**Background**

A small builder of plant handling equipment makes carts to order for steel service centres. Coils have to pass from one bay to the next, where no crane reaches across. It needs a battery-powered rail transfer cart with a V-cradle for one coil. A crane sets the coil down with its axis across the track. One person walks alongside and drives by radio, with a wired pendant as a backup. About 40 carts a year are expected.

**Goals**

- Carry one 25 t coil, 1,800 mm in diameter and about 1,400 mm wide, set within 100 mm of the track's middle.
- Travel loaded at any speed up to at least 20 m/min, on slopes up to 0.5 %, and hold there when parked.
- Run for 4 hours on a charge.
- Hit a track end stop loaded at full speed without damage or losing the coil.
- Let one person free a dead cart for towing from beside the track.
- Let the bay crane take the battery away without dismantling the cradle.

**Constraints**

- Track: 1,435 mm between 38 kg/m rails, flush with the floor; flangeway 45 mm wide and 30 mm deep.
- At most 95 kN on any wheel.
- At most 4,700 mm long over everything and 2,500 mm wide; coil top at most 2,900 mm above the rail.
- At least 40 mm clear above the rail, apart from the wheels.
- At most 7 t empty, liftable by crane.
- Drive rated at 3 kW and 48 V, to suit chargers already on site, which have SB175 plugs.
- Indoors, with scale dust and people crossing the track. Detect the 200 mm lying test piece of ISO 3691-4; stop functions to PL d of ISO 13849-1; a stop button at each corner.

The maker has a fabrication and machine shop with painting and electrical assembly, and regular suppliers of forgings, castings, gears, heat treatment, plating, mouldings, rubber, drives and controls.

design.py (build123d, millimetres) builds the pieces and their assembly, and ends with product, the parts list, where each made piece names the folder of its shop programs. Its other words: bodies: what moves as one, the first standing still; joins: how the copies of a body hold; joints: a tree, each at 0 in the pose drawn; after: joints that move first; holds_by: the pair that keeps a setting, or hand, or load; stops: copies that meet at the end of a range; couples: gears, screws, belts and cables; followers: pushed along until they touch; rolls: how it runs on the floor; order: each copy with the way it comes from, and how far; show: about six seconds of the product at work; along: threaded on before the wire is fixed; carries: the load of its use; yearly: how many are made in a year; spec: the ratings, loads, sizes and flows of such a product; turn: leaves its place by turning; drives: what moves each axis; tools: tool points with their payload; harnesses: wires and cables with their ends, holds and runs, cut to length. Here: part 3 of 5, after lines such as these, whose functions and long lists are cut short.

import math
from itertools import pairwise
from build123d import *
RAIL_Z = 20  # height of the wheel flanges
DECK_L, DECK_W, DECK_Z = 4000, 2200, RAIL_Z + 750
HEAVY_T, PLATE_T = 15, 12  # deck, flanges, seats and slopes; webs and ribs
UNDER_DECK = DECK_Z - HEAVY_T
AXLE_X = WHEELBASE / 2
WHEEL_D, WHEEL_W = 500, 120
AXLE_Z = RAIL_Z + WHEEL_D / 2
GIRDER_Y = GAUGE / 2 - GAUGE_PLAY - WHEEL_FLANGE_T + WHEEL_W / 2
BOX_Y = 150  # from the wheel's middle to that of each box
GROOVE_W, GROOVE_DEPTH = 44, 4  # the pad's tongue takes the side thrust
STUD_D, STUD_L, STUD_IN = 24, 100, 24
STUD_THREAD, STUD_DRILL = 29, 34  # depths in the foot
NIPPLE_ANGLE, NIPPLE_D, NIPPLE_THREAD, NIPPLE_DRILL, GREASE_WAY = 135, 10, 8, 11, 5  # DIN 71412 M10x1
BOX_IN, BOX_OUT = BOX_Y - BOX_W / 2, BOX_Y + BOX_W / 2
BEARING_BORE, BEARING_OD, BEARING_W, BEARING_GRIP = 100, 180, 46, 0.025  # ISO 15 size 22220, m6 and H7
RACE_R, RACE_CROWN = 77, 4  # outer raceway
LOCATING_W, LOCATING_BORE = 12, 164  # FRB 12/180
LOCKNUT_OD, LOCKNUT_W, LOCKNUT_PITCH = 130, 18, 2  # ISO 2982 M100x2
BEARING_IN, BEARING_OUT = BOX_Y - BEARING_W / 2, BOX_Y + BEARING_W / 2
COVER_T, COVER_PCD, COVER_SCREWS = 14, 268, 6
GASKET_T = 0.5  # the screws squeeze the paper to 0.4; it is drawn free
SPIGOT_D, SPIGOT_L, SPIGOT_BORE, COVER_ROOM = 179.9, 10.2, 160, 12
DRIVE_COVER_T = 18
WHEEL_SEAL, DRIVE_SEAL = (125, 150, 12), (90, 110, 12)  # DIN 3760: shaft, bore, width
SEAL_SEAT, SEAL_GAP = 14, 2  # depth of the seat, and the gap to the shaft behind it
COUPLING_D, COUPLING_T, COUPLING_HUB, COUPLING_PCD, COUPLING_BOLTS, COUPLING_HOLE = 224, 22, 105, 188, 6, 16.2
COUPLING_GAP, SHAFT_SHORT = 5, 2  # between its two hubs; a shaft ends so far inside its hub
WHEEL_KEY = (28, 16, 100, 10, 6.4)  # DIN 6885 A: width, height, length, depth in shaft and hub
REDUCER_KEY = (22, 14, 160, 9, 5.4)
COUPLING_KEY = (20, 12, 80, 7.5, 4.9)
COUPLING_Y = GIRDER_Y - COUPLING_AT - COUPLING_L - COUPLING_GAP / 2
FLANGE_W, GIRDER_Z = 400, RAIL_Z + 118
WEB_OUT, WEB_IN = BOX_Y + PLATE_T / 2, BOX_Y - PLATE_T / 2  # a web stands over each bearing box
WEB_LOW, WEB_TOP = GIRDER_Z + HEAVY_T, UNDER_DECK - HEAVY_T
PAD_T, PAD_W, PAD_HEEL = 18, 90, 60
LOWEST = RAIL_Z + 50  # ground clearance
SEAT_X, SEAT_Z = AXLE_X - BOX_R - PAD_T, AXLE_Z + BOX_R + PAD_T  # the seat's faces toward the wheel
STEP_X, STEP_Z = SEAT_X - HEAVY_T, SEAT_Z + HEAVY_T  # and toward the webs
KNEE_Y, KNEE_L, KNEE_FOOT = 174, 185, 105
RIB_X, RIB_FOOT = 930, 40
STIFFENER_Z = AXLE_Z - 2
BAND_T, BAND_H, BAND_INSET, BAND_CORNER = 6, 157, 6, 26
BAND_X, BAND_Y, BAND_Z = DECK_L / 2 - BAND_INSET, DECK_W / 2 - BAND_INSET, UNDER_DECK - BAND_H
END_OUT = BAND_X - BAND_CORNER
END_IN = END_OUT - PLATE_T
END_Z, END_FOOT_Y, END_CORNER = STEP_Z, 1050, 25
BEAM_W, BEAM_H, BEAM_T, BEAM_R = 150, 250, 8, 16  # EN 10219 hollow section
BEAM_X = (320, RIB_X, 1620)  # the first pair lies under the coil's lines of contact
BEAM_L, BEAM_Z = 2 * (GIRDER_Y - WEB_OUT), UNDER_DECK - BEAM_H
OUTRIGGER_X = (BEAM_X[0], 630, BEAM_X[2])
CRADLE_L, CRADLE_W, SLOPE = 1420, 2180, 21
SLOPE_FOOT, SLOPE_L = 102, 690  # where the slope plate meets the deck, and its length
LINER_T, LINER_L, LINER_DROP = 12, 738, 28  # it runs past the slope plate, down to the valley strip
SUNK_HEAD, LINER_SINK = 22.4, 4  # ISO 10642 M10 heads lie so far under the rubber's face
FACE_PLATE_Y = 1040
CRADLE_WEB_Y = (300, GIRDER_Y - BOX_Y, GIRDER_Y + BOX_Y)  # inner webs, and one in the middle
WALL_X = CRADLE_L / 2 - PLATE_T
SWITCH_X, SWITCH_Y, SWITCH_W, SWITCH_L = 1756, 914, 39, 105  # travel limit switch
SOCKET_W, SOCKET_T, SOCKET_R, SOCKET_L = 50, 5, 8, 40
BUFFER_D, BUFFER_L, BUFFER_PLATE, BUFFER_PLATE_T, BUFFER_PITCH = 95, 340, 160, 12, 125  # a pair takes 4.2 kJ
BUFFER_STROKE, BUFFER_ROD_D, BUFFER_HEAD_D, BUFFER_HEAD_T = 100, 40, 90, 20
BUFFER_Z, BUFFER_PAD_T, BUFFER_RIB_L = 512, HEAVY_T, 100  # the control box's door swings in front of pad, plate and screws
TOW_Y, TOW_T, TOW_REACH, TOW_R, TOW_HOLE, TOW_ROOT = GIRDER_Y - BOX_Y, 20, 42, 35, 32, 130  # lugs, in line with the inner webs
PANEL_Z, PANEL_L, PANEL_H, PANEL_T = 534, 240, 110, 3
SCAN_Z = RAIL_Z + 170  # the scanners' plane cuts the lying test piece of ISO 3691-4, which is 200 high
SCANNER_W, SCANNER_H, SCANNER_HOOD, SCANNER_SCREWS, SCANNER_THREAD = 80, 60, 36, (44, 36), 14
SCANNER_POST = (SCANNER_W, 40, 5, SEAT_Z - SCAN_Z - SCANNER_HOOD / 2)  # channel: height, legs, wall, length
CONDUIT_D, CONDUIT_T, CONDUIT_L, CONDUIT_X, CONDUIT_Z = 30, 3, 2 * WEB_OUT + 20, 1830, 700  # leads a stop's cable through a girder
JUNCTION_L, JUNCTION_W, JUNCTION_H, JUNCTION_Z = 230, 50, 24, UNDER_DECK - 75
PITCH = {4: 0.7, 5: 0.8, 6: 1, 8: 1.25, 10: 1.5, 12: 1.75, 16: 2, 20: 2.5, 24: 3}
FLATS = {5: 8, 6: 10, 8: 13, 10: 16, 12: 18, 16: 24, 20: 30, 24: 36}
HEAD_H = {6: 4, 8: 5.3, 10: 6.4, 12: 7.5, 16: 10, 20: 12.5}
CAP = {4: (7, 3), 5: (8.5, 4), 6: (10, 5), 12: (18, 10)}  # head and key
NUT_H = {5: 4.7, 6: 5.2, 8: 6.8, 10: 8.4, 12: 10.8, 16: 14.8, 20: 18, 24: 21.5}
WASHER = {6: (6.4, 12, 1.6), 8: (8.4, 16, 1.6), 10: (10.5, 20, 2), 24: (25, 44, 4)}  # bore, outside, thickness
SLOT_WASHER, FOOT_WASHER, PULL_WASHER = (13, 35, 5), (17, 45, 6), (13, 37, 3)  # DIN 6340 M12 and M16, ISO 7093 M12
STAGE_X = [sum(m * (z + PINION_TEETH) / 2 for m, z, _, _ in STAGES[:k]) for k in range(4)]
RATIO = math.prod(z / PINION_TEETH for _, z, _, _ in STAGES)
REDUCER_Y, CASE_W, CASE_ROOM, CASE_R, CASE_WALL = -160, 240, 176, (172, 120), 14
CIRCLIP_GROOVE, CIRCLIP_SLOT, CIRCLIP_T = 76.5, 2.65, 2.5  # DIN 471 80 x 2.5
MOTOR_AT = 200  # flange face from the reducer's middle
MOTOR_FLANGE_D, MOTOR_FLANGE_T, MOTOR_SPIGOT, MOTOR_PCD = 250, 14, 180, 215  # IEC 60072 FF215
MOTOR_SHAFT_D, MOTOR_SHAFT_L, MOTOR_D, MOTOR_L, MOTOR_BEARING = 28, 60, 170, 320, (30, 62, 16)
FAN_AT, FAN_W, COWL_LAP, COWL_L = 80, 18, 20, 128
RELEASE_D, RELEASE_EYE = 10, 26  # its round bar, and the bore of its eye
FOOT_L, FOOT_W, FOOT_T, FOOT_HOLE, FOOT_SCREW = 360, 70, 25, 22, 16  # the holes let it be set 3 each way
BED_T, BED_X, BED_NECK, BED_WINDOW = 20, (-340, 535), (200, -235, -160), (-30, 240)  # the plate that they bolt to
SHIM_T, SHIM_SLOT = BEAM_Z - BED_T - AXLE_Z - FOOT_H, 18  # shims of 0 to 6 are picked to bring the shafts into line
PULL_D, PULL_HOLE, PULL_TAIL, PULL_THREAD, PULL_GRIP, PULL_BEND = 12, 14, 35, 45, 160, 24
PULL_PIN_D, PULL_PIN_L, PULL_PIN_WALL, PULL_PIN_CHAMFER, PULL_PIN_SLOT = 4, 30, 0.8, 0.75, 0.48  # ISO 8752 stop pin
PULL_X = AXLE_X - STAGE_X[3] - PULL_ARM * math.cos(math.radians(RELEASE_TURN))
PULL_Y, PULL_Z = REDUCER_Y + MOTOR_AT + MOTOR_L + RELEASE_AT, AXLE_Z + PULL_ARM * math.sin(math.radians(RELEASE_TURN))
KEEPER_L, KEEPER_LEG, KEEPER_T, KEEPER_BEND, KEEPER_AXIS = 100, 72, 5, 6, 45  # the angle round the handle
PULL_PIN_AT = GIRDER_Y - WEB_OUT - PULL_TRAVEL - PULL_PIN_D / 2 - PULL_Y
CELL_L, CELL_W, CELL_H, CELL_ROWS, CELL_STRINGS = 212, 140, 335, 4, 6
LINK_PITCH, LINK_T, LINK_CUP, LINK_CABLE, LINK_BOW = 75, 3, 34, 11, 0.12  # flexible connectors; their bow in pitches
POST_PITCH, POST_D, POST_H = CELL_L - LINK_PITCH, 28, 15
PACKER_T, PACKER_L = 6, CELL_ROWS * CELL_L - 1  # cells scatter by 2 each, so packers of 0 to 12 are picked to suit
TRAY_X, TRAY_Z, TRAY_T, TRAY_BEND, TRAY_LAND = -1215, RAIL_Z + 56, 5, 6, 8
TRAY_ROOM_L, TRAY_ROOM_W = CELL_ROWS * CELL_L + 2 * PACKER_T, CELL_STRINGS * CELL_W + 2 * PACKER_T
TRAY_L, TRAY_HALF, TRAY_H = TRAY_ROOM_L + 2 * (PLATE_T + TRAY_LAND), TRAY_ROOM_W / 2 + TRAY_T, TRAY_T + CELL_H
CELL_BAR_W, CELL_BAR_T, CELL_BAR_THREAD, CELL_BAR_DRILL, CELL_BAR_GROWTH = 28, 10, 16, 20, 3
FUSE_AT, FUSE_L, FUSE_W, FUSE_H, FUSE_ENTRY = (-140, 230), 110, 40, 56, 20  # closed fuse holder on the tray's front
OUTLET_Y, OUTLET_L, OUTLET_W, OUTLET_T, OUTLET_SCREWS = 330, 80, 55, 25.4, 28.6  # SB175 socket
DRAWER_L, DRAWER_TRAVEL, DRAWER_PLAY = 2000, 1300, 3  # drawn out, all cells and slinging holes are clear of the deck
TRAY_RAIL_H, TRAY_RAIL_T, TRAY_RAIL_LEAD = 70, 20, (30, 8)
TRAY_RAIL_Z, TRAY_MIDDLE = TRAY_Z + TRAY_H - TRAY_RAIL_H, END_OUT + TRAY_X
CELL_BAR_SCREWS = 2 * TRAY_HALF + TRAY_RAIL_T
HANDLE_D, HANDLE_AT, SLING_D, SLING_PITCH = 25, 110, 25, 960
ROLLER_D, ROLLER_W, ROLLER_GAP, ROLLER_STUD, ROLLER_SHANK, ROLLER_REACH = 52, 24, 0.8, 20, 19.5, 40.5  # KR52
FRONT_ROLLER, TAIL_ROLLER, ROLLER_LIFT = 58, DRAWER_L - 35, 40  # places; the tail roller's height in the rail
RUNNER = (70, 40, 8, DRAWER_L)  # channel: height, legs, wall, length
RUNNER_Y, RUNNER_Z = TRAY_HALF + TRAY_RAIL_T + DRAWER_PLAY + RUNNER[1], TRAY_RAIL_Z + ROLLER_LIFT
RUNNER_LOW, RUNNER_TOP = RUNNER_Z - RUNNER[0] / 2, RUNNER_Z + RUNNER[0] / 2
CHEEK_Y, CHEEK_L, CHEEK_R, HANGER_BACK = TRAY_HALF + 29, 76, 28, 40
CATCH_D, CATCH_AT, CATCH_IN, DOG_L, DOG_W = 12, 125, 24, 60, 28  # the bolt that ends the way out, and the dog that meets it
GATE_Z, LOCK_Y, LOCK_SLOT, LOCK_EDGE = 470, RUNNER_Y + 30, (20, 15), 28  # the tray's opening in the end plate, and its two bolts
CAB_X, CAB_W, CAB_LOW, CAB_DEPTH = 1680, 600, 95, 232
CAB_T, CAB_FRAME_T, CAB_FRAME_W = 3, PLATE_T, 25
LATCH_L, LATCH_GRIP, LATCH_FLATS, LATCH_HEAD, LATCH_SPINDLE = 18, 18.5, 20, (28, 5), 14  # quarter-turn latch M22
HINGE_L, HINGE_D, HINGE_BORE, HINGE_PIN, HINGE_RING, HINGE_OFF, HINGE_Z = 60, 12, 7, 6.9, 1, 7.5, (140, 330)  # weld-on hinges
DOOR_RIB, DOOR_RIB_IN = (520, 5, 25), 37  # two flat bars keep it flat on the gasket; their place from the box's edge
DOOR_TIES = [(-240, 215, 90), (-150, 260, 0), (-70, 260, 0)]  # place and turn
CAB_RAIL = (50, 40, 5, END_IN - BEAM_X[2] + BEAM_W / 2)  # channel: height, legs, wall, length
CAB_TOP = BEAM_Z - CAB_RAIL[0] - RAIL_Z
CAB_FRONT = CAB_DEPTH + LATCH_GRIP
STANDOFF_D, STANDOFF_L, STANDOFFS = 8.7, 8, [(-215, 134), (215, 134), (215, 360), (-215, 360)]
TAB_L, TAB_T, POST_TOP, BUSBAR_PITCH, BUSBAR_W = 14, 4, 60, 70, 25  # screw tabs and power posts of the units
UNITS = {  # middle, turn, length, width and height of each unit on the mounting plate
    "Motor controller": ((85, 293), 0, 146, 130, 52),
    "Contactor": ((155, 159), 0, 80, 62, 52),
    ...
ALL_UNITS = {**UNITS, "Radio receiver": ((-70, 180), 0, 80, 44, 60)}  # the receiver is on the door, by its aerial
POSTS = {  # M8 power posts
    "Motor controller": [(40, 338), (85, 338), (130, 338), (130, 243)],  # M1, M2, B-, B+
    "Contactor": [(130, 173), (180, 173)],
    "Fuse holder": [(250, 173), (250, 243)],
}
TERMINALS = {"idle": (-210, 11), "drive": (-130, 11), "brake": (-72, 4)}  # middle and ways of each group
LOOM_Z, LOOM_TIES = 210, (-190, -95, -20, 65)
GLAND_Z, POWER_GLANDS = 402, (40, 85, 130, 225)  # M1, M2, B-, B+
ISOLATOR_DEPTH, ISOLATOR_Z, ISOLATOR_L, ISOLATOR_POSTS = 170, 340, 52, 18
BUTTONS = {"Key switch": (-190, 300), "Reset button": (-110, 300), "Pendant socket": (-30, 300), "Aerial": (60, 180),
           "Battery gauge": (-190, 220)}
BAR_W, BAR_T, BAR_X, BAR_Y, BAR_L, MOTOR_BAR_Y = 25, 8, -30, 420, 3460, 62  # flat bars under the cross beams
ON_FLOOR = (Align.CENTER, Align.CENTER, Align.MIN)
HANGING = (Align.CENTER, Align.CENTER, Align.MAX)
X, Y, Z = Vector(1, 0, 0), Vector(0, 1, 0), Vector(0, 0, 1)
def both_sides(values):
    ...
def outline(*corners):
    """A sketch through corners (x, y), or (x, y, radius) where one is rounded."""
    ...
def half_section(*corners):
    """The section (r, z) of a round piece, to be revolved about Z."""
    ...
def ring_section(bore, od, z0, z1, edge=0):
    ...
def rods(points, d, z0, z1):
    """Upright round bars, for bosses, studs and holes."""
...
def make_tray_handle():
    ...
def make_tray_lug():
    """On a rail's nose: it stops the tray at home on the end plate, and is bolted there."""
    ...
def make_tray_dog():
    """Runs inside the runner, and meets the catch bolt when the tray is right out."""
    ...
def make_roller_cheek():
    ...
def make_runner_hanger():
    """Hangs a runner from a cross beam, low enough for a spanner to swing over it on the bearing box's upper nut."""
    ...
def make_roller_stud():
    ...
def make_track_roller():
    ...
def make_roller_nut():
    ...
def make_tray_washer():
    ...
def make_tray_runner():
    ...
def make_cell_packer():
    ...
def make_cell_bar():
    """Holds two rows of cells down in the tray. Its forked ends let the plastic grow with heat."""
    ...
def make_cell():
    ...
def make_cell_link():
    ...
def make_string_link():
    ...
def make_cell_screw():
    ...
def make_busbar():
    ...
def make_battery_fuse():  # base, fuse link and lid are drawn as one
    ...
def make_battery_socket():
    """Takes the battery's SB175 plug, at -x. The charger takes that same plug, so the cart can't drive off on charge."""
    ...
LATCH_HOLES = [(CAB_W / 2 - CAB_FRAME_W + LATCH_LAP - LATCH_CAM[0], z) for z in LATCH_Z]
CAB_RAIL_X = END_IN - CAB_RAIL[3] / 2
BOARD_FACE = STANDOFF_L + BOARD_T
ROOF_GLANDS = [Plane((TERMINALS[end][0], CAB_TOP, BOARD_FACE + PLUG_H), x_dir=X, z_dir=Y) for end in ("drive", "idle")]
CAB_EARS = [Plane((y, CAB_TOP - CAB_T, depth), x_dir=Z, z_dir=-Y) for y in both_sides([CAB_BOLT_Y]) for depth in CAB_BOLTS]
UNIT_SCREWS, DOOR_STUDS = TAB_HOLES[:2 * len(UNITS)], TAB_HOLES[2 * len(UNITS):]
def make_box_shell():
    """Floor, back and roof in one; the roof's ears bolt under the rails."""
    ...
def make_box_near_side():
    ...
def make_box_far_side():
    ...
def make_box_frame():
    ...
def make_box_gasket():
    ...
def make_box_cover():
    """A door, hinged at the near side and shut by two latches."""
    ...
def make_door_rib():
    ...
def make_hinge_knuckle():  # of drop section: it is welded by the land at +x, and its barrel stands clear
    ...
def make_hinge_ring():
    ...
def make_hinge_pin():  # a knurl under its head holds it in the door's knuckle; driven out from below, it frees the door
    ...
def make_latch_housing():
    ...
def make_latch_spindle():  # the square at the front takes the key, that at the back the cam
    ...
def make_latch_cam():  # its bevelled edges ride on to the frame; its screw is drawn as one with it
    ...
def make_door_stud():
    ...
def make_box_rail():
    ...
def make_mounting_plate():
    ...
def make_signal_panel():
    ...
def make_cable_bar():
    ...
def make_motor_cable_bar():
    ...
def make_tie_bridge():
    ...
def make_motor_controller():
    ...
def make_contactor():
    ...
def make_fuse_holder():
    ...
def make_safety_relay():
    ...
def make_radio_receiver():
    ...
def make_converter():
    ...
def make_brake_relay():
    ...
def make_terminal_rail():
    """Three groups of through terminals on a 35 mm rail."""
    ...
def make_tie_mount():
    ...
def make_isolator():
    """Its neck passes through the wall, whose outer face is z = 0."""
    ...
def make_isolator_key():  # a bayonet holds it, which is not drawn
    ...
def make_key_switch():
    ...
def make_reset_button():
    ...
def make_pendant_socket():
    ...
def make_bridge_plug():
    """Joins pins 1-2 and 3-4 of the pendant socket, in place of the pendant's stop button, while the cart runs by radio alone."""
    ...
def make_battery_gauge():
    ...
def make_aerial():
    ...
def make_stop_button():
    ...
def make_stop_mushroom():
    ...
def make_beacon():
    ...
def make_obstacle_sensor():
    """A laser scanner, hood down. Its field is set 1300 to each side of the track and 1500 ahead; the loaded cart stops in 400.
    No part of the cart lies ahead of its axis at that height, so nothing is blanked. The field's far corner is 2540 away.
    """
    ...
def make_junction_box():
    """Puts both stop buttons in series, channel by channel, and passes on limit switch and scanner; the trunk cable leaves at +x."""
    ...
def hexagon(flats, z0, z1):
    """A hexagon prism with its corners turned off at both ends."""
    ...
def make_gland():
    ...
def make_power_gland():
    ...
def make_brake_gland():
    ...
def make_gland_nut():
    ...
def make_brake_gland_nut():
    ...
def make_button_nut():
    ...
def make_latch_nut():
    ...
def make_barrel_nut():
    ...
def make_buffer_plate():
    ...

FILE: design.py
def make_buffer():  # cylinder, piston rod and head are drawn as one, with the rod run out
    r, rod, head, neck = BUFFER_D / 2, BUFFER_ROD_D / 2, BUFFER_HEAD_D / 2, BUFFER_L - BUFFER_HEAD_T
    mouth = neck - BUFFER_STROKE
    with BuildPart() as buffer:
        revolve(half_section((0, 0), (r, 0), (r, mouth - 2), (r - 2, mouth), (rod, mouth), (rod, neck), (head, neck),
                             (head, BUFFER_L, 5), (0, BUFFER_L)), Axis.Z)
    return buffer.part


def raceway(gap):
    half = BEARING_W / 2 - 3
    return [(RACE_R - gap, -half), (RACE_R + RACE_CROWN - gap, -4), (RACE_R + RACE_CROWN - gap, 4), (RACE_R - gap, half)]


def make_bearing_outer():
    r, half = BEARING_OD / 2, BEARING_W / 2
    with BuildPart() as ring:
        revolve(half_section((RACE_R, -half), *raceway(0), (RACE_R, half), (r - 2, half), (r, half - 2),
                             (r, 4), (r - 2, 2), (r - 2, -2), (r, -4), (r, 2 - half), (r - 2, -half)), Axis.Z)
    return ring.part


def make_bearing_inner():  # both rows of rollers and their cage are drawn as one with the ring
    r, half = BEARING_BORE / 2, BEARING_W / 2
    with BuildPart() as ring:
        revolve(half_section((r, 2 - half), (r + 2, -half), (r + 12, -half), (r + 12, 3 - half), *raceway(0.05),
                             (r + 12, half - 3), (r + 12, half), (r + 2, half), (r, half - 2)), Axis.Z)
    return ring.part


def make_locating_ring():
    return sleeve(LOCATING_BORE, BEARING_OD - 0.2, -LOCATING_W / 2, LOCATING_W / 2, 0.5)


def make_locknut():
    with BuildPart() as locknut:
        revolve(ring_section(BEARING_BORE, LOCKNUT_OD, 0, LOCKNUT_W, 1), Axis.Z)
        with PolarLocations(LOCKNUT_OD / 2, 4):
            Box(8, 10, LOCKNUT_W, align=ON_FLOOR, mode=Mode.SUBTRACT)
    return locknut.part


def make_wheel_seal():
    return lip_seal(*WHEEL_SEAL)


def make_drive_seal():
    return lip_seal(*DRIVE_SEAL)


def parallel_key(width, height, length, *_):
    with BuildPart() as key:
        with BuildSketch():
            SlotOverall(length - 0.4, width)
        extrude(amount=height)
        chamfer(key.edges().filter_by(Axis.Z, reverse=True), 0.6)
    return key.part


def make_wheel_key():
    return parallel_key(*WHEEL_KEY)


def make_reducer_key():
    return parallel_key(*REDUCER_KEY)


def make_coupling_key():
    return parallel_key(*COUPLING_KEY)


def make_circlip():
    r = CIRCLIP_GROOVE / 2
    with BuildPart() as ring:
        with BuildSketch():
            with Locations((0, 1)):
                Circle(r + 6.4)
            Circle(r, mode=Mode.SUBTRACT)
            with Locations((0, -r)):
                Rectangle(9, 20, mode=Mode.SUBTRACT)
        extrude(amount=CIRCLIP_T)
    return ring.part


def make_grease_nipple():  # its head points to +x, out of the gap beside the seat's bend
    with BuildPart() as nipple:
        Cylinder(NIPPLE_D / 2, 5.5, align=HANGING)
        add(hexagon(11, 0, 14), rotation=(0, 0, 30))
        head = outline((0, 0), (0, 2.45), (8.3, 2.45), (9.3, 3.25), (10.4, 3.25), (13, 1.6), (13, 0))
        revolve(Pos(0, 0, 9) * head, Axis((0, 0, 9), X))
    return nipple.part


def make_standoff():
    return sleeve(6, STANDOFF_D, 0, STANDOFF_L)


def fastener(name):
    """The screw, stud, nut or washer that FASTENERS lists under this name."""
    standard, size = FASTENERS[name].split(" M")
    d, length = [*map(int, size.split("x")), 0][:2]
    with BuildPart() as piece:
        if length:
            Cylinder(d / 2, length, align=HANGING)
            chamfer(piece.edges().group_by(Axis.Z)[0], 0.6)
        if standard == "ISO4017":
            add(hexagon(FLATS[d], 0, HEAD_H[d]))
        elif standard == "ISO4762":
            Cylinder(CAP[d][0] / 2, d, align=ON_FLOOR)
            with BuildSketch(Plane.XY.offset(d)):
                RegularPolygon(CAP[d][1] / 2, 6, major_radius=False)
            extrude(amount=-0.55 * d, mode=Mode.SUBTRACT)
        elif standard == "ISO10642":
            Cone(d / 2, SUNK_HEAD / 2, (SUNK_HEAD - d) / 2, align=HANGING)
            with BuildSketch():
                RegularPolygon(0.3 * d, 6, major_radius=False)
            extrude(amount=-0.4 * d, mode=Mode.SUBTRACT)
        elif standard == "ISO7040":
            add([hexagon(FLATS[d], 0, NUT_H[d]), *rods([(0, 0)], 0.88 * FLATS[d], NUT_H[d], NUT_H[d] + 0.3 * d)])
            Hole(d / 2)
        elif standard == "ISO7089":
            revolve(ring_section(*WASHER[d][:2], 0, WASHER[d][2]), Axis.Z)
    return piece.part


FASTENERS = {
    "Cover screw": "ISO4017 M12x30", "Drive cover screw": "ISO4017 M12x35",
    "Stud": f"ROD M{STUD_D}x{STUD_L}", "Stud washer": f"ISO7089 M{STUD_D}", "Stud nut": f"ISO7040 M{STUD_D}",
    "Coupling bolt": "ISO4017 M16x70", "Coupling nut": "ISO7040 M16",
    "Foot screw": f"ISO4017 M{FOOT_SCREW}x55", "Pull nut": f"ISO7040 M{PULL_D}",
    "Scanner screw": "ISO4762 M5x16", "Receiver nut": "ISO7040 M5",
    "Motor screw": "ISO4762 M12x30", "Buffer screw": "ISO4017 M12x25", "Liner screw": "ISO10642 M10x20",
    "Catch bolt": "ISO4017 M12x90", "Catch nut": "ISO7040 M12", "Post screw": "ISO4017 M8x16",
    "Cell bar screw": "ISO4017 M8x25", "Cell bar washer": "ISO7089 M8",
    "Tray bolt": "ISO4017 M12x30", "Box bolt": "ISO4017 M10x25", "Hanger washer": "ISO7089 M10", "Hanger nut": "ISO7040 M10",
    "Socket screw": "ISO4762 M6x35", "Socket washer": "ISO7089 M6", "Switch screw": "ISO4762 M6x16",
    "Panel screw": "ISO4762 M6x12", "Plate screw": "ISO4762 M6x16", "Unit screw": "ISO4762 M5x12",
}


# ================================================================ where the copies stand
def at(x, y, z, z_dir=Z, x_dir=X):
    return Plane((x, y, z), x_dir=x_dir, z_dir=z_dir).location


def upright(x, y, z, along, t):
    """A plate of thickness t on edge, its y up and its middle plane through the point."""
    return at(x, y, z, along.cross(Z), along) * Pos(0, 0, -t / 2)


SIDES, ENDS = (-1, 1), (1, -1)  # near, far; driven, idle
CORNERS = [(sx, sy) for sy in SIDES for sx in ENDS]
WHEELS = [at(sx * AXLE_X, sy * GIRDER_Y, AXLE_Z, sy * Y, sx * X) for sx, sy in CORNERS]  # z points outboard
DRIVEN, IDLE = WHEELS[0::2], WHEELS[1::2]
TURN_OVER = Rot(180, 0, 0)
BOXES = [wheel * turn for wheel in WHEELS for turn in (Location(), TURN_OVER)]  # outer, inner; z points away from the wheel
BOX_SEATS = [(sx, sy * (GIRDER_Y + side * BOX_Y)) for sx, sy in CORNERS for side in (1, -1)]
BOX_HANDS = [-sx * sy * side for sx, sy in CORNERS for side in (1, -1)]  # 1: right-hand
BOX_BODIES = [upright(sx * AXLE_X, y, AXLE_Z, sx * X, 0) for sx, y in BOX_SEATS]
END_FACES = [at(sx * END_OUT, 0, 0, sx * X, sx * Y) for sx in ENDS]  # x across, y up, z outward
SLOPES = [at(sx * SLOPE_FOOT, 0, DECK_Z, Z, sx * X) * Rot(0, -SLOPE, 0) for sx in ENDS]
SWITCHES = [at(sx * SWITCH_X, -sx * SWITCH_Y, SEAT_Z, -Z, sx * Y) for sx in ENDS]
WHEEL_SIDE_COVERS = [box * Pos(0, 0, BOX_IN - GASKET_T) * TURN_OVER for box in BOXES]
END_COVERS = [box * Pos(0, 0, BOX_OUT + GASKET_T) for box in BOXES]
DRIVE_BOXES = (1, 5)  # the inner boxes of the driven wheels
LOCATING_BOXES = (0, 2, 4, 6)  # the outer box of each wheel, as the couplings pass no thrust; the inner bearings float
BOX_FOOT_PLACES = [body * foot.location for body in BOX_BODIES for foot in BOX_FEET]  # top, side
CROSS = at(AXLE_X, 0, AXLE_Z, Y)
COUPLINGS = [at(AXLE_X, sy * COUPLING_Y, AXLE_Z, sy * Y) for sy in SIDES]
REDUCER = at(AXLE_X, REDUCER_Y, AXLE_Z, Y, -X)
SHAFTS = [REDUCER * Pos(x, 0, 0) for x in STAGE_X]
MOTOR = SHAFTS[3] * Pos(0, 0, MOTOR_AT)
BRAKE = MOTOR * Pos(0, 0, MOTOR_L)

RELEASE = BRAKE * RELEASE_PIVOT
BED = at(AXLE_X, REDUCER_Y, BEAM_Z - BED_T, Z, -X)
FEET = [BED * Pos(x, y, -SHIM_T) * Rot(0, 0, math.copysign(90, -y)) for x, y in FOOT_HOLES]  # x points to the reducer's middle
PULL = at(PULL_X, PULL_Y, PULL_Z, Y, -Z)
TRAY = Pos(TRAY_X, 0, TRAY_Z)
STRING_Y = [(k - (CELL_STRINGS - 1) / 2) * CELL_W for k in range(CELL_STRINGS)]
CELLS = [TRAY * Pos((i - (CELL_ROWS - 1) / 2) * CELL_L, y, TRAY_T) * Rot(0, 0, 180 * k)
         for k, y in enumerate(STRING_Y) for i in range(CELL_ROWS)]  # in series, to and fro
POST_TOPS = TRAY * Pos(0, 0, TRAY_T + CELL_H + POST_H)
END_POST = ((CELL_ROWS - 1) * CELL_L + POST_PITCH) / 2
TRAY_FRONT = TRAY * at(-TRAY_ROOM_L / 2, 0, 0, -X, -Y)
FUSE = TRAY_FRONT * Pos(*FUSE_AT, PLATE_T)
OUTLET = at(-END_IN, OUTLET_Y, GATE_Z + OUTLET_L / 2, X, Z)  # mouth down, at the lower edge of the end plate
ROLLERS = [at(x - END_OUT, sy * y, z, out * sy * Y) for x, y, z, out in (  # both front rollers, both tail rollers
    (FRONT_ROLLER, CHEEK_Y, TRAY_RAIL_Z - ROLLER_D / 2, -1), (TAIL_ROLLER, TRAY_HALF + TRAY_RAIL_T, RUNNER_Z, 1)) for sy in SIDES]
CATCHES = [Pos(CATCH_AT - END_OUT, sy * (RUNNER_Y - CATCH_IN), RUNNER_TOP) for sy in SIDES]
CAB = at(CAB_X, 0, RAIL_Z, X, Y)
EARS = [CAB * ear.offset(WASHER[10][2]).location for ear in CAB_EARS]
BOARD = CAB * Pos(0, 0, BOARD_FACE)
ON_BOARD = {name: BOARD * Pos(*middle) * Rot(0, 0, turn) for name, (middle, turn, *_) in UNITS.items()}
ON_COVER = {name: CAB * Pos(*middle, CAB_FRONT) for name, middle in BUTTONS.items()}
DOOR = CAB * Pos(0, 0, CAB_FRONT - PANEL_T)
INWARD = Rot(0, 180, 0)
HINGES = [DOOR * at(-CAB_W / 2 - HINGE_OFF, z, -HINGE_OFF, Y) for z in HINGE_Z]  # z up, x toward the box
LATCHES = [CAB * Pos(*hole, CAB_FRONT) for hole in LATCH_HOLES]
MOUNTS = [BOARD * Pos(y, LOOM_Z) for y in LOOM_TIES] + [DOOR * Pos(y, z) * Rot(0, 0, turn) * INWARD for y, z, turn in DOOR_TIES]
ISOLATOR = at(CAB_X + ISOLATOR_DEPTH, CAB_W / 2, RAIL_Z + ISOLATOR_Z, Y, Z)
GLANDS = [CAB * Pos(y, GLAND_Z) * TURN_OVER for y in POWER_GLANDS] + [CAB * roof.location for roof in ROOF_GLANDS]
BRAKE_ENTRY = CAB * Pos(TERMINALS["brake"][0], GLAND_Z) * TURN_OVER
BEACONS = [face * Pos(0, PANEL_Z, PANEL_T) for face in END_FACES]
SCANNER_POSTS = [at(sx * END_IN, GIRDER_Y, SEAT_Z - SCANNER_POST[3] / 2, -sx * X, Z) for sx in ENDS]
SENSORS = [at(sx * END_IN, GIRDER_Y, SCAN_Z + (SCANNER_HOOD + SCANNER_H) / 2, sx * X, sx * Y) for sx in ENDS]
STOPS = [face * Pos(*hole, BAND_CORNER) for face in END_FACES for hole in STOP_HOLES]
BUFFERS = [face * Pos(y, BUFFER_Z, BUFFER_PAD_T) for face in END_FACES for y in both_sides([GIRDER_Y])]
JUNCTIONS = [face * Pos(0, JUNCTION_Z, -PLATE_T) * TURN_OVER for face in END_FACES]
END_BRIDGES = {"low": (-520, 540, 70), "high": (-260, 630, 0), "trunk": (380, 600, 90),  # across, height and turn
               **{f"stop {k + 1}": (side * 350, CONDUIT_Z + 20, 0) for k, side in enumerate(SIDES)}}
BRIDGES = [face * Pos(y, z, -PLATE_T) * Rot(0, 0, turn) * TURN_OVER for face in END_FACES for y, z, turn in END_BRIDGES.values()]
FAR_BRIDGE = len(BRIDGES)  # the low bridge's twin at the driven end; one on each scanner post and one on the tray follow it
LOW_Y, LOW_Z, LOW_TURN = END_BRIDGES["low"]
BRIDGES += [END_FACES[0] * Pos(-LOW_Y, LOW_Z, -PLATE_T) * Rot(0, 0, -LOW_TURN) * TURN_OVER]
BRIDGES += [at(sx * (END_IN - SCANNER_POST[1] / 2), GIRDER_Y - SCANNER_W / 2, SEAT_Z - SCANNER_POST[3] / 2, -Y, Z) for sx in ENDS]
BRIDGES += [TRAY_FRONT * Pos(CELL_W, TRAY_H - 70, PLATE_T)]


def lifted(places, height):
    return [place * Pos(0, 0, height) for place in places]


def behind(places, depth):
    return [place * Pos(0, 0, -depth) * TURN_OVER for place in places]


def paired(place, height):
    return lifted([place * TURN_OVER, place], height)


def pattern(places, centres, height):
    return [place * Pos(x, y, height) for place in places for x, y in centres]


def keyed(shaft, d, key, z):
    return shaft * at(d / 2 - key[3], 0, z, X, Z)


PLACES = {
    "Deck": [Pos(0, 0, UNDER_DECK)],
    "Web": [upright(0, -GIRDER_Y - side * BOX_Y, 0, X, PLATE_T) for side in (1, -1)],
    "Far web": [upright(0, GIRDER_Y + side * BOX_Y, 0, X, PLATE_T) for side in (1, -1)],
    "Top flange": [Pos(0, sy * GIRDER_Y, WEB_TOP) for sy in SIDES],
    "Bottom flange": [Pos(0, sy * GIRDER_Y, GIRDER_Z) for sy in SIDES],
    "Diaphragm": [upright(x, sy * GIRDER_Y, WEB_TOP, Y, PLATE_T) for sy in SIDES for x in both_sides([0, *BEAM_X[:2]])],
    "Tail diaphragm": [upright(sx * BEAM_X[2], sy * GIRDER_Y, WEB_TOP, Y, PLATE_T) for sx, sy in CORNERS],
    "Wheel seat": [at(sx * STEP_X, sy * GIRDER_Y, STEP_Z, -Z, sx * X) for sx, sy in CORNERS],
    "Top pad": [at(sx * AXLE_X, y, SEAT_Z, -Z, sx * X) for sx, y in BOX_SEATS],
    "Side pad": [at(sx * SEAT_X, y, AXLE_Z, sx * X, -Z) for sx, y in BOX_SEATS],
    "Knee": [upright(sx * STEP_X, sy * (GIRDER_Y + side * (KNEE_Y + PLATE_T / 2)), LOWEST, -sx * X, PLATE_T)
             for sx, sy in CORNERS for side in (1, -1)],
    "Rib": [upright(x, sy * (GIRDER_Y + WEB_OUT), 0, sy * Y, PLATE_T) for sy in SIDES for x in (RIB_X, -RIB_X, 0)],
    "Gusset": [upright(sx * AXLE_X, sy * (GIRDER_Y + WEB_OUT), 0, sy * Y, PLATE_T) for sx, sy in CORNERS],
    "Outrigger": [upright(x, sy * (GIRDER_Y + WEB_OUT), 0, sy * Y, PLATE_T) for sy in SIDES for x in both_sides(OUTRIGGER_X)],
    "Stiffener": [at(sx * STEP_X, sy * (GIRDER_Y + WEB_OUT + RIB_FOOT / 2), STIFFENER_Z, Z, -sx * X) for sx, sy in CORNERS],
    "Buffer rib": [at(sx * (END_IN - BUFFER_RIB_L / 2), sy * GIRDER_Y, BUFFER_Z - PLATE_T / 2) for sx, sy in CORNERS],
    "Conduit": [at(sx * CONDUIT_X, sy * GIRDER_Y, CONDUIT_Z, Y) for sx, sy in CORNERS],
    "Cradle beam": [at(x, 0, BEAM_Z + BEAM_H / 2, Z, Y) for x in both_sides(BEAM_X[:1])],
    "Cross beam": [at(x, 0, BEAM_Z + BEAM_H / 2, Z, Y) for x in both_sides(BEAM_X[1:])],
    "End plate": lifted(END_FACES[:1], -PLATE_T),
    "Gate plate": lifted(END_FACES[1:], -PLATE_T),
    "Side band": [at(0, sy * BAND_Y, BAND_Z, -sy * Y, sy * X) for sy in SIDES],
    "End band": [at(sx * BAND_X, 0, BAND_Z, -sx * X, -sx * Y) for sx in ENDS],
    "Cradle web": [upright(0, y, DECK_Z, sx * X, HEAVY_T) for sx in ENDS for y in both_sides([0, *CRADLE_WEB_Y, FACE_PLATE_Y])],
    "Cradle wall": [at(sx * WALL_X, 0, DECK_Z, sx * X, Z) for sx in ENDS],
    "Slope plate": SLOPES,
    "Liner": [slope * Pos(-LINER_DROP, 0, HEAVY_T) for slope in SLOPES],
    "Liner screw": pattern(SLOPES, SLOPE_HOLES, HEAVY_T + LINER_T - LINER_SINK),
    "Valley strip": [Pos(0, 0, DECK_Z)],
    "Wheel": WHEELS,
    "Drive axle": DRIVEN,
    "Idler axle": IDLE,
    "Spacer": [wheel * Pos(0, 0, WHEEL_W / 2) for wheel in WHEELS],
    "Bearing box right": [place for place, hand in zip(BOX_BODIES, BOX_HANDS) if hand > 0],
    "Bearing box left": [place for place, hand in zip(BOX_BODIES, BOX_HANDS) if hand < 0],
    "Seal cover": WHEEL_SIDE_COVERS,
    "Blind cover": [place for k, place in enumerate(END_COVERS) if k not in DRIVE_BOXES],
    "Drive cover": [END_COVERS[k] for k in DRIVE_BOXES],
    "Cover gasket": lifted(WHEEL_SIDE_COVERS + END_COVERS, -GASKET_T),
    "Switch socket": SWITCHES,
    "Limit switch": [place * Pos((SOCKET_W - SWITCH_W) / 2 - SOCKET_T, 0, 0) for place in SWITCHES],
    "Cover screw": pattern(WHEEL_SIDE_COVERS + [p for k, p in enumerate(END_COVERS) if k not in DRIVE_BOXES], COVER_HOLES, COVER_T),
    "Stud": lifted(BOX_FOOT_PLACES, STUD_L - STUD_IN - GROOVE_DEPTH),
    "Stud washer": lifted(BOX_FOOT_PLACES, PAD_T + HEAVY_T),
    "Stud nut": lifted(BOX_FOOT_PLACES, PAD_T + HEAVY_T + WASHER[STUD_D][2]),
    # inside the bearing boxes
    "Drive cover screw": pattern([END_COVERS[k] for k in DRIVE_BOXES], COVER_HOLES, DRIVE_COVER_T),
    "Bearing outer": lifted(BOXES, BOX_Y),
    "Bearing inner": lifted(BOXES, BOX_Y),
    "Locating ring": [BOXES[k] * Pos(0, 0, BOX_Y + s * (BEARING_W + LOCATING_W) / 2) for k in LOCATING_BOXES for s in (-1, 1)],
    "Locknut": lifted(BOXES, BEARING_OUT),
    "Wheel seal": behind(WHEEL_SIDE_COVERS, SPIGOT_L - SEAL_SEAT),
    "Drive seal": behind([END_COVERS[k] for k in DRIVE_BOXES], -SEAL_SEAT),
    "Grease nipple": [body * BOX_NIPPLE.location * Rot(0, 0, 90 - 90 * hand) for body, hand in zip(BOX_BODIES, BOX_HANDS)],
    "Wheel key": [keyed(wheel, *AXLE_KEYS[0]) for wheel in WHEELS],
    # drive
    "Cross shaft": [CROSS],
    "Coupling hub": [hub for place in COUPLINGS for hub in paired(place, COUPLING_GAP / 2)],  # on the cross shaft, on the axle
    "Coupling sleeve": [half for place in COUPLINGS for half in paired(place, 0)],
    "Coupling key": [keyed(wheel, *AXLE_KEYS[1]) for wheel in DRIVEN] + [keyed(CROSS, *key) for key in CROSS_KEYS[:2]],
    "Coupling bolt": pattern(COUPLINGS, COUPLING_HOLES, COUPLING_T),
    "Coupling nut": behind(pattern(COUPLINGS, COUPLING_HOLES, 0), COUPLING_T),
    "Reducer key": [keyed(CROSS, *CROSS_KEYS[2])],
    "Circlip": lifted([CROSS], CIRCLIP_AT - CIRCLIP_T),
    "Reducer case": [REDUCER],
    "Reducer lid": [REDUCER],
    "Reducer flange": [MOTOR],
    "Output gear": [SHAFTS[0]],
    "Slow countershaft": [SHAFTS[1]],
    "Fast countershaft": [SHAFTS[2]],
    "Input pinion": [SHAFTS[3]],
    "Output bearing": paired(SHAFTS[0], CASE_ROOM / 2),
    "Slow bearing": paired(SHAFTS[1], CASE_ROOM / 2),
    "Fast bearing": paired(SHAFTS[2], CASE_ROOM / 2),
    "Pinion tail bearing": behind([SHAFTS[3]], CASE_ROOM / 2),
    "Pinion neck bearing": lifted([SHAFTS[3]], CASE_ROOM / 2),
    "Reducer seal": paired(REDUCER, -CASE_W / 2),
    "Motor stator": [MOTOR],
    "Motor rotor": [MOTOR],
    "Motor bearing": paired(MOTOR * Pos(0, 0, MOTOR_L / 2), 6 - MOTOR_L / 2),
    "Brake disc": [BRAKE],
    "Brake plate": [BRAKE],
    "Brake magnet": [BRAKE],
    "Release lever": [RELEASE],
    "Motor fan": lifted([BRAKE], FAN_AT),
    "Fan cowl": lifted([BRAKE], -COWL_LAP),
    "Motor screw": pattern([MOTOR], MOTOR_HOLES, MOTOR_FLANGE_T),
    "Reducer bed": [BED],
    "Foot shim": FEET,
    "Foot washer": behind(FEET, FOOT_T),
    "Foot screw": behind(FEET, FOOT_T + FOOT_WASHER[2]),
    "Pull rod": [PULL],
    "Pull washer": behind([PULL], RELEASE_D / 2),
    "Pull nut": behind([PULL], RELEASE_D / 2 + PULL_WASHER[2]),
    "Pull pin": [PULL * at(PULL_PIN_L / 2, 0, PULL_PIN_AT, X, Y)],
    "Rod keeper": [at(PULL_X + KEEPER_AXIS, GIRDER_Y + WEB_OUT, PULL_Z - KEEPER_AXIS, Z, Y)],
    # battery
    "Tray runner": [at(DRAWER_L / 2 - END_OUT, sy * RUNNER_Y, RUNNER_Z, -sy * Y) for sy in SIDES],
    "Runner hanger": [upright(-x, sy * RUNNER_Y, 0, sy * Y, PLATE_T) for sy in SIDES for x in BEAM_X],
    "Roller cheek": [upright(FRONT_ROLLER - END_OUT, sy * (CHEEK_Y + TRAY_RAIL_T / 2), TRAY_RAIL_Z - ROLLER_D / 2, X, TRAY_RAIL_T)
                     for sy in SIDES],
    "Roller stud": ROLLERS,
    "Track roller": ROLLERS,
    "Roller nut": behind(ROLLERS, TRAY_RAIL_T),
    "Catch bolt": behind(CATCHES, RUNNER[0]),
    "Catch nut": CATCHES,
    "Tray rail": [upright(-END_OUT, sy * CELL_BAR_SCREWS / 2, TRAY_RAIL_Z, X, TRAY_RAIL_T) for sy in SIDES],
    "Tray handle": [at(HANDLE_AT - END_OUT, 0, TRAY_RAIL_Z + TRAY_RAIL_H / 2, Y)],
    "Tray lug": [END_FACES[1] * Pos(y, z) * Rot(0, 0, 180 * (y < 0)) for y, z in reversed(LOCK_HOLES)],
    "Tray dog": [at(CATCH_AT + CATCH_D / 2 + DRAWER_TRAVEL - END_OUT, sy * (TRAY_HALF + TRAY_RAIL_T), RUNNER_Z, sy * Z)
                 * Pos(0, 0, -TRAY_RAIL_T / 2) for sy in SIDES],
    "Battery tray": [TRAY],
    "Tray front": [TRAY_FRONT],
    "Tray back": [TRAY * at(TRAY_ROOM_L / 2, 0, 0, X, Y)],
    "Cell": CELLS,
    "Cell bar": pattern([TRAY], [(-CELL_L, 0), (CELL_L, 0)], TRAY_T + CELL_H),
    "Cell bar washer": pattern([TRAY], CELL_BAR_HOLES, TRAY_T + CELL_H + CELL_BAR_T),
    "Cell bar screw": pattern([TRAY], CELL_BAR_HOLES, TRAY_T + CELL_H + CELL_BAR_T + WASHER[8][2]),
    "Cell packer": [TRAY * upright(x, y, TRAY_T + TRAY_BEND * (x == 0), X if x == 0 else Y, PACKER_T) for s in SIDES
                    for x, y in ((s * (TRAY_ROOM_L - PACKER_T) / 2, 0), (0, s * (TRAY_ROOM_W - PACKER_T) / 2))],
    "Cell link": [POST_TOPS * Pos(x, y) for y in STRING_Y for x in (-CELL_L, 0, CELL_L)],
    "Battery fuse": [FUSE],
    "String link": [POST_TOPS * Pos((-1) ** k * END_POST, y + CELL_W / 2) * Rot(0, 0, 90) for k, y in enumerate(STRING_Y[:-1])],
    "Cell screw": pattern(CELLS, CELL_POSTS, CELL_H + POST_H + LINK_T),
    "Battery socket": [OUTLET],
    "Socket washer": behind(pattern(END_FACES[1:], OUTLET_HOLES, 0), PLATE_T + OUTLET_T),
    "Socket screw": behind(pattern(END_FACES[1:], OUTLET_HOLES, 0), PLATE_T + OUTLET_T + WASHER[6][2]),
    "Tray washer": pattern(END_FACES[1:], LOCK_HOLES, PLATE_T),
    "Tray bolt": pattern(END_FACES[1:], LOCK_HOLES, PLATE_T + SLOT_WASHER[2]),
    "Box bolt": EARS,
    "Hanger washer": behind(EARS, 0),
    "Hanger nut": behind(EARS, WASHER[10][2] + CAB_T + CAB_RAIL[2]),
    # control box
    "Box shell": [CAB],
    "Box near side": [upright(CAB_X, (CAB_T - CAB_W) / 2, RAIL_Z, X, CAB_T)],
    "Box far side": [upright(CAB_X, (CAB_W - CAB_T) / 2, RAIL_Z, X, CAB_T)],
    "Box frame": lifted([CAB], CAB_DEPTH),
    "Box gasket": lifted([CAB], CAB_DEPTH + CAB_FRAME_T),
    "Box cover": [DOOR],
    "Door rib": pattern([DOOR], [(0, CAB_LOW + DOOR_RIB_IN), (0, CAB_TOP - DOOR_RIB_IN)], -DOOR_RIB[2] / 2),
    "Hinge knuckle": behind(HINGES, HINGE_RING / 2) + [place * Rot(0, 0, -90) for place in lifted(HINGES, HINGE_RING / 2)],
    "Hinge ring": HINGES,
    "Hinge pin": HINGES,
    "Latch housing": LATCHES,
    "Latch spindle": LATCHES,
    "Latch cam": lifted(LATCHES, -LATCH_GRIP),
    "Latch nut": behind(LATCHES, PANEL_T),
    "Door stud": behind(pattern([DOOR], DOOR_STUDS, PANEL_T), 0),
    "Receiver nut": behind(pattern([DOOR], DOOR_STUDS, 0), TAB_T),
    "Box rail": [at(CAB_RAIL_X, sy * CAB_W / 2, BEAM_Z - CAB_RAIL[0] / 2, sy * Y, -sy * X) for sy in SIDES],
    "Standoff": pattern([CAB], STANDOFFS, 0),
    "Mounting plate": lifted([CAB], STANDOFF_L),
    "Plate screw": pattern([BOARD], STANDOFFS, 0),
    "Motor controller": [ON_BOARD["Motor controller"]],
    "Contactor": [ON_BOARD["Contactor"]],
    "Fuse holder": [ON_BOARD["Fuse holder"]],
    "Safety relay": [ON_BOARD["Safety relay"]],
    "Radio receiver": [DOOR * Pos(*ALL_UNITS["Radio receiver"][0]) * INWARD],
    "Converter": [ON_BOARD["Converter"]],
    "Brake relay": [ON_BOARD["Brake relay"]],
    "Terminal rail": [ON_BOARD["Terminal rail"]],
    "Unit screw": pattern([BOARD], UNIT_SCREWS, TAB_T) + pattern([TRAY_FRONT], FUSE_HOLES, PLATE_T + TAB_T),
    "Busbar": [BOARD * Pos(*post, POST_TOP) * Rot(0, 0, turn) * Pos(BUSBAR_PITCH / 2, 0)
               for post, turn in zip(POSTS["Contactor"], (90, 0))],
    "Post screw": pattern([BOARD], sum(POSTS.values(), []), POST_TOP + LINK_T)
                  + behind(pattern([ISOLATOR], [(-ISOLATOR_POSTS, 0), (ISOLATOR_POSTS, 0)], 0), ISOLATOR_L + LINK_T),
    "Tie mount": MOUNTS,
    "Isolator": [ISOLATOR],
    "Isolator key": [ISOLATOR],
    "Key switch": [ON_COVER["Key switch"]],
    "Reset button": [ON_COVER["Reset button"]],
    "Pendant socket": [ON_COVER["Pendant socket"]],
    "Bridge plug": [ON_COVER["Pendant socket"]],
    "Battery gauge": [ON_COVER["Battery gauge"]],
    "Aerial": [ON_COVER["Aerial"]],
    "Button nut": [ISOLATOR] + behind(ON_COVER.values(), PANEL_T),
    "Power gland": GLANDS[:len(POWER_GLANDS)],
    "Gland": GLANDS[len(POWER_GLANDS):],
    "Gland nut": behind(GLANDS, CAB_T),
    "Brake gland": [BRAKE_ENTRY],
    "Brake gland nut": behind([BRAKE_ENTRY], CAB_T),
    # on the end plates and under the beams
    "Tow lug": [upright(sx * END_OUT, sy * TOW_Y, (END_Z + BAND_Z) / 2, sx * X, TOW_T) for sx in ENDS for sy in SIDES],
    "Buffer pad": lifted(BUFFERS, -BUFFER_PAD_T),
    "Buffer plate": BUFFERS,
    "Buffer": lifted(BUFFERS, BUFFER_PLATE_T),
    "Buffer screw": pattern(BUFFERS, BUFFER_HOLES, BUFFER_PLATE_T),
    "Signal panel": lifted(BEACONS, -PANEL_T),
    "Stop button": STOPS,
    "Stop mushroom": STOPS,
    "Beacon": BEACONS,
    "Scanner post": SCANNER_POSTS,
    "Obstacle sensor": SENSORS,
    "Scanner screw": behind(pattern(SENSORS, SCANNER_HOLES, 0), SCANNER_POST[2]),
    "Barrel nut": behind(BEACONS, PANEL_T) + behind(STOPS, BAND_T),
    "Junction box": JUNCTIONS,
    "Panel screw": pattern(END_FACES, PANEL_HOLES, PANEL_T) + behind(pattern(END_FACES, JUNCTION_HOLES, 0), PLATE_T + PANEL_T),
    "Switch screw": [place * screw.location for place in SWITCHES for screw in switch_screws(SOCKET_W / 2)],
    "Cable bar": [Pos(BAR_X, sy * BAR_Y, BEAM_Z - BAR_T / 2) for sy in SIDES],
    "Motor cable bar": [Pos((BEAM_X[1] + BEAM_X[2]) / 2, MOTOR_BAR_Y, BEAM_Z - BAR_T / 2)],
    "Tie bridge": BRIDGES,
}


def copies(piece, name):
    return [place * piece for place in PLACES[name]]


if __name__ == "__main__":
    assembly = Compound(children=[
        *copies(make_deck(), "Deck"),  # Deck
        *copies(make_web(), "Web"),  # Web
        *copies(make_far_web(), "Far web"),  # Far web
        *copies(make_top_flange(), "Top flange"),  # Top flange
        *copies(make_bottom_flange(), "Bottom flange"),  # Bottom flange
        *copies(make_diaphragm(), "Diaphragm"),  # Diaphragm
        *copies(make_tail_diaphragm(), "Tail diaphragm"),  # Tail diaphragm
        *copies(make_wheel_seat(), "Wheel seat"),  # Wheel seat
        *copies(make_top_pad(), "Top pad"),  # Top pad
        *copies(make_side_pad(), "Side pad"),  # Side pad
        *copies(make_knee(), "Knee"),  # Knee
        *copies(make_rib(), "Rib"),  # Rib
        *copies(make_gusset(), "Gusset"),  # Gusset
        *copies(make_outrigger(), "Outrigger"),  # Outrigger
        *copies(make_stiffener(), "Stiffener"),  # Stiffener
        *copies(make_buffer_rib(), "Buffer rib"),  # Buffer rib
        *copies(make_conduit(), "Conduit"),  # Conduit
        *copies(make_cradle_beam(), "Cradle beam"),  # Cradle beam
        *copies(make_cross_beam(), "Cross beam"),  # Cross beam
        *copies(make_end_plate(), "End plate"),  # End plate
        *copies(make_gate_plate(), "Gate plate"),  # Gate plate
        *copies(make_side_band(), "Side band"),  # Side band
        *copies(make_end_band(), "End band"),  # End band
        *copies(make_cradle_web(), "Cradle web"),  # Cradle web
        *copies(make_cradle_wall(), "Cradle wall"),  # Cradle wall
        *copies(make_slope_plate(), "Slope plate"),  # Slope plate
        *copies(make_liner(), "Liner"),  # Liner
        *copies(fastener("Liner screw"), "Liner screw"),  # Liner screw
        *copies(make_valley_strip(), "Valley strip"),  # Valley strip
        *copies(make_wheel(), "Wheel"),  # Wheel
        *copies(make_drive_axle(), "Drive axle"),  # Drive axle
        *copies(make_idler_axle(), "Idler axle"),  # Idler axle
        *copies(make_spacer(), "Spacer"),  # Spacer
        *copies(make_bearing_box_right(), "Bearing box right"),  # Bearing box right
        *copies(make_bearing_box_left(), "Bearing box left"),  # Bearing box left
        *copies(make_seal_cover(), "Seal cover"),  # Seal cover
        *copies(make_blind_cover(), "Blind cover"),  # Blind cover
        *copies(make_drive_cover(), "Drive cover"),  # Drive cover
        *copies(make_cover_gasket(), "Cover gasket"),  # Cover gasket
        *copies(make_switch_socket(), "Switch socket"),  # Switch socket
        *copies(make_limit_switch(), "Limit switch"),  # Limit switch
        *copies(fastener("Cover screw"), "Cover screw"),  # Cover screw
        *copies(fastener("Stud"), "Stud"),  # Stud
        *copies(fastener("Stud washer"), "Stud washer"),  # Stud washer
        *copies(fastener("Stud nut"), "Stud nut"),  # Stud nut
        *copies(fastener("Drive cover screw"), "Drive cover screw"),  # Drive cover screw
        *copies(make_bearing_outer(), "Bearing outer"),  # Bearing outer
        *copies(make_bearing_inner(), "Bearing inner"),  # Bearing inner
        *copies(make_locating_ring(), "Locating ring"),  # Locating ring
        *copies(make_locknut(), "Locknut"),  # Locknut
        *copies(make_wheel_seal(), "Wheel seal"),  # Wheel seal
        *copies(make_drive_seal(), "Drive seal"),  # Drive seal
        *copies(make_grease_nipple(), "Grease nipple"),  # Grease nipple

        *copies(make_wheel_key(), "Wheel key"),  # Wheel key
        *copies(make_cross_shaft(), "Cross shaft"),  # Cross shaft
        *copies(make_coupling_hub(), "Coupling hub"),  # Coupling hub
        *copies(make_coupling_sleeve(), "Coupling sleeve"),  # Coupling sleeve
        *copies(make_coupling_key(), "Coupling key"),  # Coupling key
        *copies(fastener("Coupling bolt"), "Coupling bolt"),  # Coupling bolt
        *copies(fastener("Coupling nut"), "Coupling nut"),  # Coupling nut
        *copies(make_reducer_key(), "Reducer key"),  # Reducer key
        *copies(make_circlip(), "Circlip"),  # Circlip
        *copies(make_reducer_case(), "Reducer case"),  # Reducer case
        *copies(make_reducer_lid(), "Reducer lid"),  # Reducer lid
        *copies(make_reducer_flange(), "Reducer flange"),  # Reducer flange
        *copies(make_output_gear(), "Output gear"),  # Output gear
        *copies(make_slow_countershaft(), "Slow countershaft"),  # Slow countershaft
        *copies(make_fast_countershaft(), "Fast countershaft"),  # Fast countershaft
        *copies(make_input_pinion(), "Input pinion"),  # Input pinion
        *copies(make_output_bearing(), "Output bearing"),  # Output bearing
        *copies(make_slow_bearing(), "Slow bearing"),  # Slow bearing
        *copies(make_fast_bearing(), "Fast bearing"),  # Fast bearing
        *copies(make_pinion_tail_bearing(), "Pinion tail bearing"),  # Pinion tail bearing
        *copies(make_pinion_neck_bearing(), "Pinion neck bearing"),  # Pinion neck bearing
        *copies(make_reducer_seal(), "Reducer seal"),  # Reducer seal
        *copies(make_motor_stator(), "Motor stator"),  # Motor stator
        *copies(make_motor_rotor(), "Motor rotor"),  # Motor rotor
        *copies(make_motor_bearing(), "Motor bearing"),  # Motor bearing
        *copies(make_brake_disc(), "Brake disc"),  # Brake disc
        *copies(make_brake_plate(), "Brake plate"),  # Brake plate
        *copies(make_brake_magnet(), "Brake magnet"),  # Brake magnet
        *copies(make_release_lever(), "Release lever"),  # Release lever
        *copies(make_motor_fan(), "Motor fan"),  # Motor fan
        *copies(make_fan_cowl(), "Fan cowl"),  # Fan cowl
        *copies(fastener("Motor screw"), "Motor screw"),  # Motor screw
        *copies(make_reducer_bed(), "Reducer bed"),  # Reducer bed
        *copies(make_foot_shim(), "Foot shim"),  # Foot shim
        *copies(make_foot_washer(), "Foot washer"),  # Foot washer
        *copies(fastener("Foot screw"), "Foot screw"),  # Foot screw
        *copies(make_pull_rod(), "Pull rod"),  # Pull rod
        *copies(make_pull_washer(), "Pull washer"),  # Pull washer
        *copies(fastener("Pull nut"), "Pull nut"),  # Pull nut
        *copies(make_pull_pin(), "Pull pin"),  # Pull pin
        *copies(make_rod_keeper(), "Rod keeper"),  # Rod keeper
        *copies(make_tray_runner(), "Tray runner"),  # Tray runner
        *copies(make_runner_hanger(), "Runner hanger"),  # Runner hanger
        *copies(make_roller_cheek(), "Roller cheek"),  # Roller cheek
        *copies(make_roller_stud(), "Roller stud"),  # Roller stud
        *copies(make_track_roller(), "Track roller"),  # Track roller
        *copies(make_roller_nut(), "Roller nut"),  # Roller nut
        *copies(fastener("Catch bolt"), "Catch bolt"),  # Catch bolt
        *copies(fastener("Catch nut"), "Catch nut"),  # Catch nut
        *copies(make_battery_tray(), "Battery tray"),  # Battery tray
        *copies(make_tray_front(), "Tray front"),  # Tray front
        *copies(make_tray_back(), "Tray back"),  # Tray back
        *copies(make_tray_rail(), "Tray rail"),  # Tray rail
        *copies(make_tray_handle(), "Tray handle"),  # Tray handle
        *copies(make_tray_lug(), "Tray lug"),  # Tray lug
        *copies(make_tray_dog(), "Tray dog"),  # Tray dog
        *copies(make_cell(), "Cell"),  # Cell
        *copies(make_cell_bar(), "Cell bar"),  # Cell bar
        *copies(fastener("Cell bar washer"), "Cell bar washer"),  # Cell bar washer
        *copies(fastener("Cell bar screw"), "Cell bar screw"),  # Cell bar screw
        *copies(make_cell_packer(), "Cell packer"),  # Cell packer
        *copies(make_cell_link(), "Cell link"),  # Cell link
        *copies(make_battery_fuse(), "Battery fuse"),  # Battery fuse
        *copies(make_string_link(), "String link"),  # String link
        *copies(make_cell_screw(), "Cell screw"),  # Cell screw
        *copies(make_battery_socket(), "Battery socket"),  # Battery socket
        *copies(fastener("Socket washer"), "Socket washer"),  # Socket washer
        *copies(fastener("Socket screw"), "Socket screw"),  # Socket screw
        *copies(make_tray_washer(), "Tray washer"),  # Tray washer
        *copies(fastener("Tray bolt"), "Tray bolt"),  # Tray bolt
        *copies(fastener("Box bolt"), "Box bolt"),  # Box bolt
        *copies(fastener("Hanger washer"), "Hanger washer"),  # Hanger washer
        *copies(fastener("Hanger nut"), "Hanger nut"),  # Hanger nut
        *copies(make_box_shell(), "Box shell"),  # Box shell
        *copies(make_box_near_side(), "Box near side"),  # Box near side
        *copies(make_box_far_side(), "Box far side"),  # Box far side
        *copies(make_box_frame(), "Box frame"),  # Box frame
        *copies(make_box_gasket(), "Box gasket"),  # Box gasket
        *copies(make_box_cover(), "Box cover"),  # Box cover
        *copies(make_door_rib(), "Door rib"),  # Door rib
        *copies(make_hinge_knuckle(), "Hinge knuckle"),  # Hinge knuckle
        *copies(make_hinge_ring(), "Hinge ring"),  # Hinge ring
        *copies(make_hinge_pin(), "Hinge pin"),  # Hinge pin
        *copies(make_latch_housing(), "Latch housing"),  # Latch housing
        *copies(make_latch_spindle(), "Latch spindle"),  # Latch spindle
        *copies(make_latch_cam(), "Latch cam"),  # Latch cam
        *copies(make_latch_nut(), "Latch nut"),  # Latch nut
        *copies(make_door_stud(), "Door stud"),  # Door stud
        *copies(fastener("Receiver nut"), "Receiver nut"),  # Receiver nut
        *copies(make_box_rail(), "Box rail"),  # Box rail
        *copies(make_standoff(), "Standoff"),  # Standoff
        *copies(make_mounting_plate(), "Mounting plate"),  # Mounting plate
        *copies(fastener("Plate screw"), "Plate screw"),  # Plate screw
        *copies(make_motor_controller(), "Motor controller"),  # Motor controller
        *copies(make_contactor(), "Contactor"),  # Contactor
        *copies(make_fuse_holder(), "Fuse holder"),  # Fuse holder
        *copies(make_safety_relay(), "Safety relay"),  # Safety relay
        *copies(make_radio_receiver(), "Radio receiver"),  # Radio receiver
        *copies(make_converter(), "Converter"),  # Converter
        *copies(make_brake_relay(), "Brake relay"),  # Brake relay
        *copies(make_terminal_rail(), "Terminal rail"),  # Terminal rail
        *copies(fastener("Unit screw"), "Unit screw"),  # Unit screw
        *copies(make_busbar(), "Busbar"),  # Busbar
        *copies(fastener("Post screw"), "Post screw"),  # Post screw
        *copies(make_tie_mount(), "Tie mount"),  # Tie mount
        *copies(make_isolator(), "Isolator"),  # Isolator
        *copies(make_isolator_key(), "Isolator key"),  # Isolator key
        *copies(make_key_switch(), "Key switch"),  # Key switch
        *copies(make_reset_button(), "Reset button"),  # Reset button
        *copies(make_pendant_socket(), "Pendant socket"),  # Pendant socket
        *copies(make_bridge_plug(), "Bridge plug"),  # Bridge plug
        *copies(make_battery_gauge(), "Battery gauge"),  # Battery gauge
        *copies(make_aerial(), "Aerial"),  # Aerial
        *copies(make_button_nut(), "Button nut"),  # Button nut
        *copies(make_power_gland(), "Power gland"),  # Power gland
        *copies(make_gland(), "Gland"),  # Gland
        *copies(make_gland_nut(), "Gland nut"),  # Gland nut
        *copies(make_brake_gland(), "Brake gland"),  # Brake gland
        *copies(make_brake_gland_nut(), "Brake gland nut"),  # Brake gland nut
        *copies(make_tow_lug(), "Tow lug"),  # Tow lug
        *copies(make_buffer_pad(), "Buffer pad"),  # Buffer pad
        *copies(make_buffer_plate(), "Buffer plate"),  # Buffer plate
        *copies(make_buffer(), "Buffer"),  # Buffer
        *copies(fastener("Buffer screw"), "Buffer screw"),  # Buffer screw
        *copies(make_signal_panel(), "Signal panel"),  # Signal panel
        *copies(make_stop_button(), "Stop button"),  # Stop button
        *copies(make_stop_mushroom(), "Stop mushroom"),  # Stop mushroom
        *copies(make_beacon(), "Beacon"),  # Beacon
        *copies(make_scanner_post(), "Scanner post"),  # Scanner post
        *copies(make_obstacle_sensor(), "Obstacle sensor"),  # Obstacle sensor
        *copies(fastener("Scanner screw"), "Scanner screw"),  # Scanner screw
        *copies(make_barrel_nut(), "Barrel nut"),  # Barrel nut
        *copies(make_junction_box(), "Junction box"),  # Junction box
        *copies(fastener("Panel screw"), "Panel screw"),  # Panel screw
        *copies(fastener("Switch screw"), "Switch screw"),  # Switch screw
        *copies(make_cable_bar(), "Cable bar"),  # Cable bar
        *copies(make_motor_cable_bar(), "Motor cable bar"),  # Motor cable bar
        *copies(make_tie_bridge(), "Tie bridge"),  # Tie bridge
    ])


# ================================================================ pieces
YELLOW, GREY, BLACK, RED, PRIMER = "#f2bf12 paint", "#2c3a42 paint", "#1b1f23 paint", "#a3161a paint", "#6e2c1c paint"
STEEL, SHEET = "mild steel S235", "steel DC01"


def every(*names):
    return [f"{name}-{k + 1}" for name in names for k in range(len(PLACES[name]))]


def share(name, k, of):
    """The copies of a piece that belong to girder, corner or box k."""
    count = len(PLACES[name]) // of
    return every(name)[k * count:(k + 1) * count]


def made(material, finish, *names, **more):
    return {name: {"folder": name.lower().replace(" ", "_"), "material": material, "finish": finish, **more} for name in names}


def bought(what, material, finish, grams, threads=None):
    return {"bought": what, "material": material, "finish": finish, "grams": grams, **({"threads": threads} if threads else {})}


def threads(centres, d, z0, z1, pitch=None, male=False):
    return [{"male": male, "d": d, "pitch": pitch or PITCH[d], "from": [x, y, z0], "to": [x, y, z1]} for x, y in centres]


def tapped_under(faces, d, depth):
    return [{"male": False, "d": d, "pitch": PITCH[d], "from": list(face.origin), "to": list(face.offset(-depth).origin)} for face in faces]


def barrel(d, z0, z1, pitch=1.5):
    return threads([(0, 0)], d, z0, z1, pitch, male=True)


def post_threads(name):
    return threads([tuple((ON_BOARD[name].inverse() * BOARD * Pos(*p)).position)[:2] for p in POSTS[name]], 8, POST_TOP, POST_TOP - 18)


def panel_nut(d, height, grams, material="PA6", finish="black plastic"):
    return bought(f"lock nut M{d}x1.5", material, finish, grams, threads([(0, 0)], d, 0, height, 1.5))


STUD_THREADS = tapped_under([foot.offset(-GROOVE_DEPTH) for foot in BOX_FEET], STUD_D, STUD_THREAD)
GEARBOX = f"foot-mounted three-stage helical reducer {RATIO:.1f}:1, 4300 N m, hollow shaft 80, flange FF215"
BRAKE_MOTOR = ("permanent-magnet DC motor 48 V 3 kW 1450 rpm, FF215, with thermal contact, "
               "and spring-applied brake 32 N m 24 V 40 W with lift contact and self-returning hand release")
COUPLING = "double-engagement gear coupling 5000 N m, 1 degree a mesh, bores 70 H7"
ROLLER_BEARING = "spherical roller bearing 22220 E W33, 100 x 180 x 46"
HINGE = "weld-on hinge 12 x 60, drop section, with knurled drive-in pin, 30 kg a pair"
LATCH = "quarter-turn cabinet latch M22, IP65, 8 mm square key, cam 45, grip 18.5"
TRACK_ROLLER = "stud-type needle track roller KR52 PP, 52 x 24, stud M20x1.5"
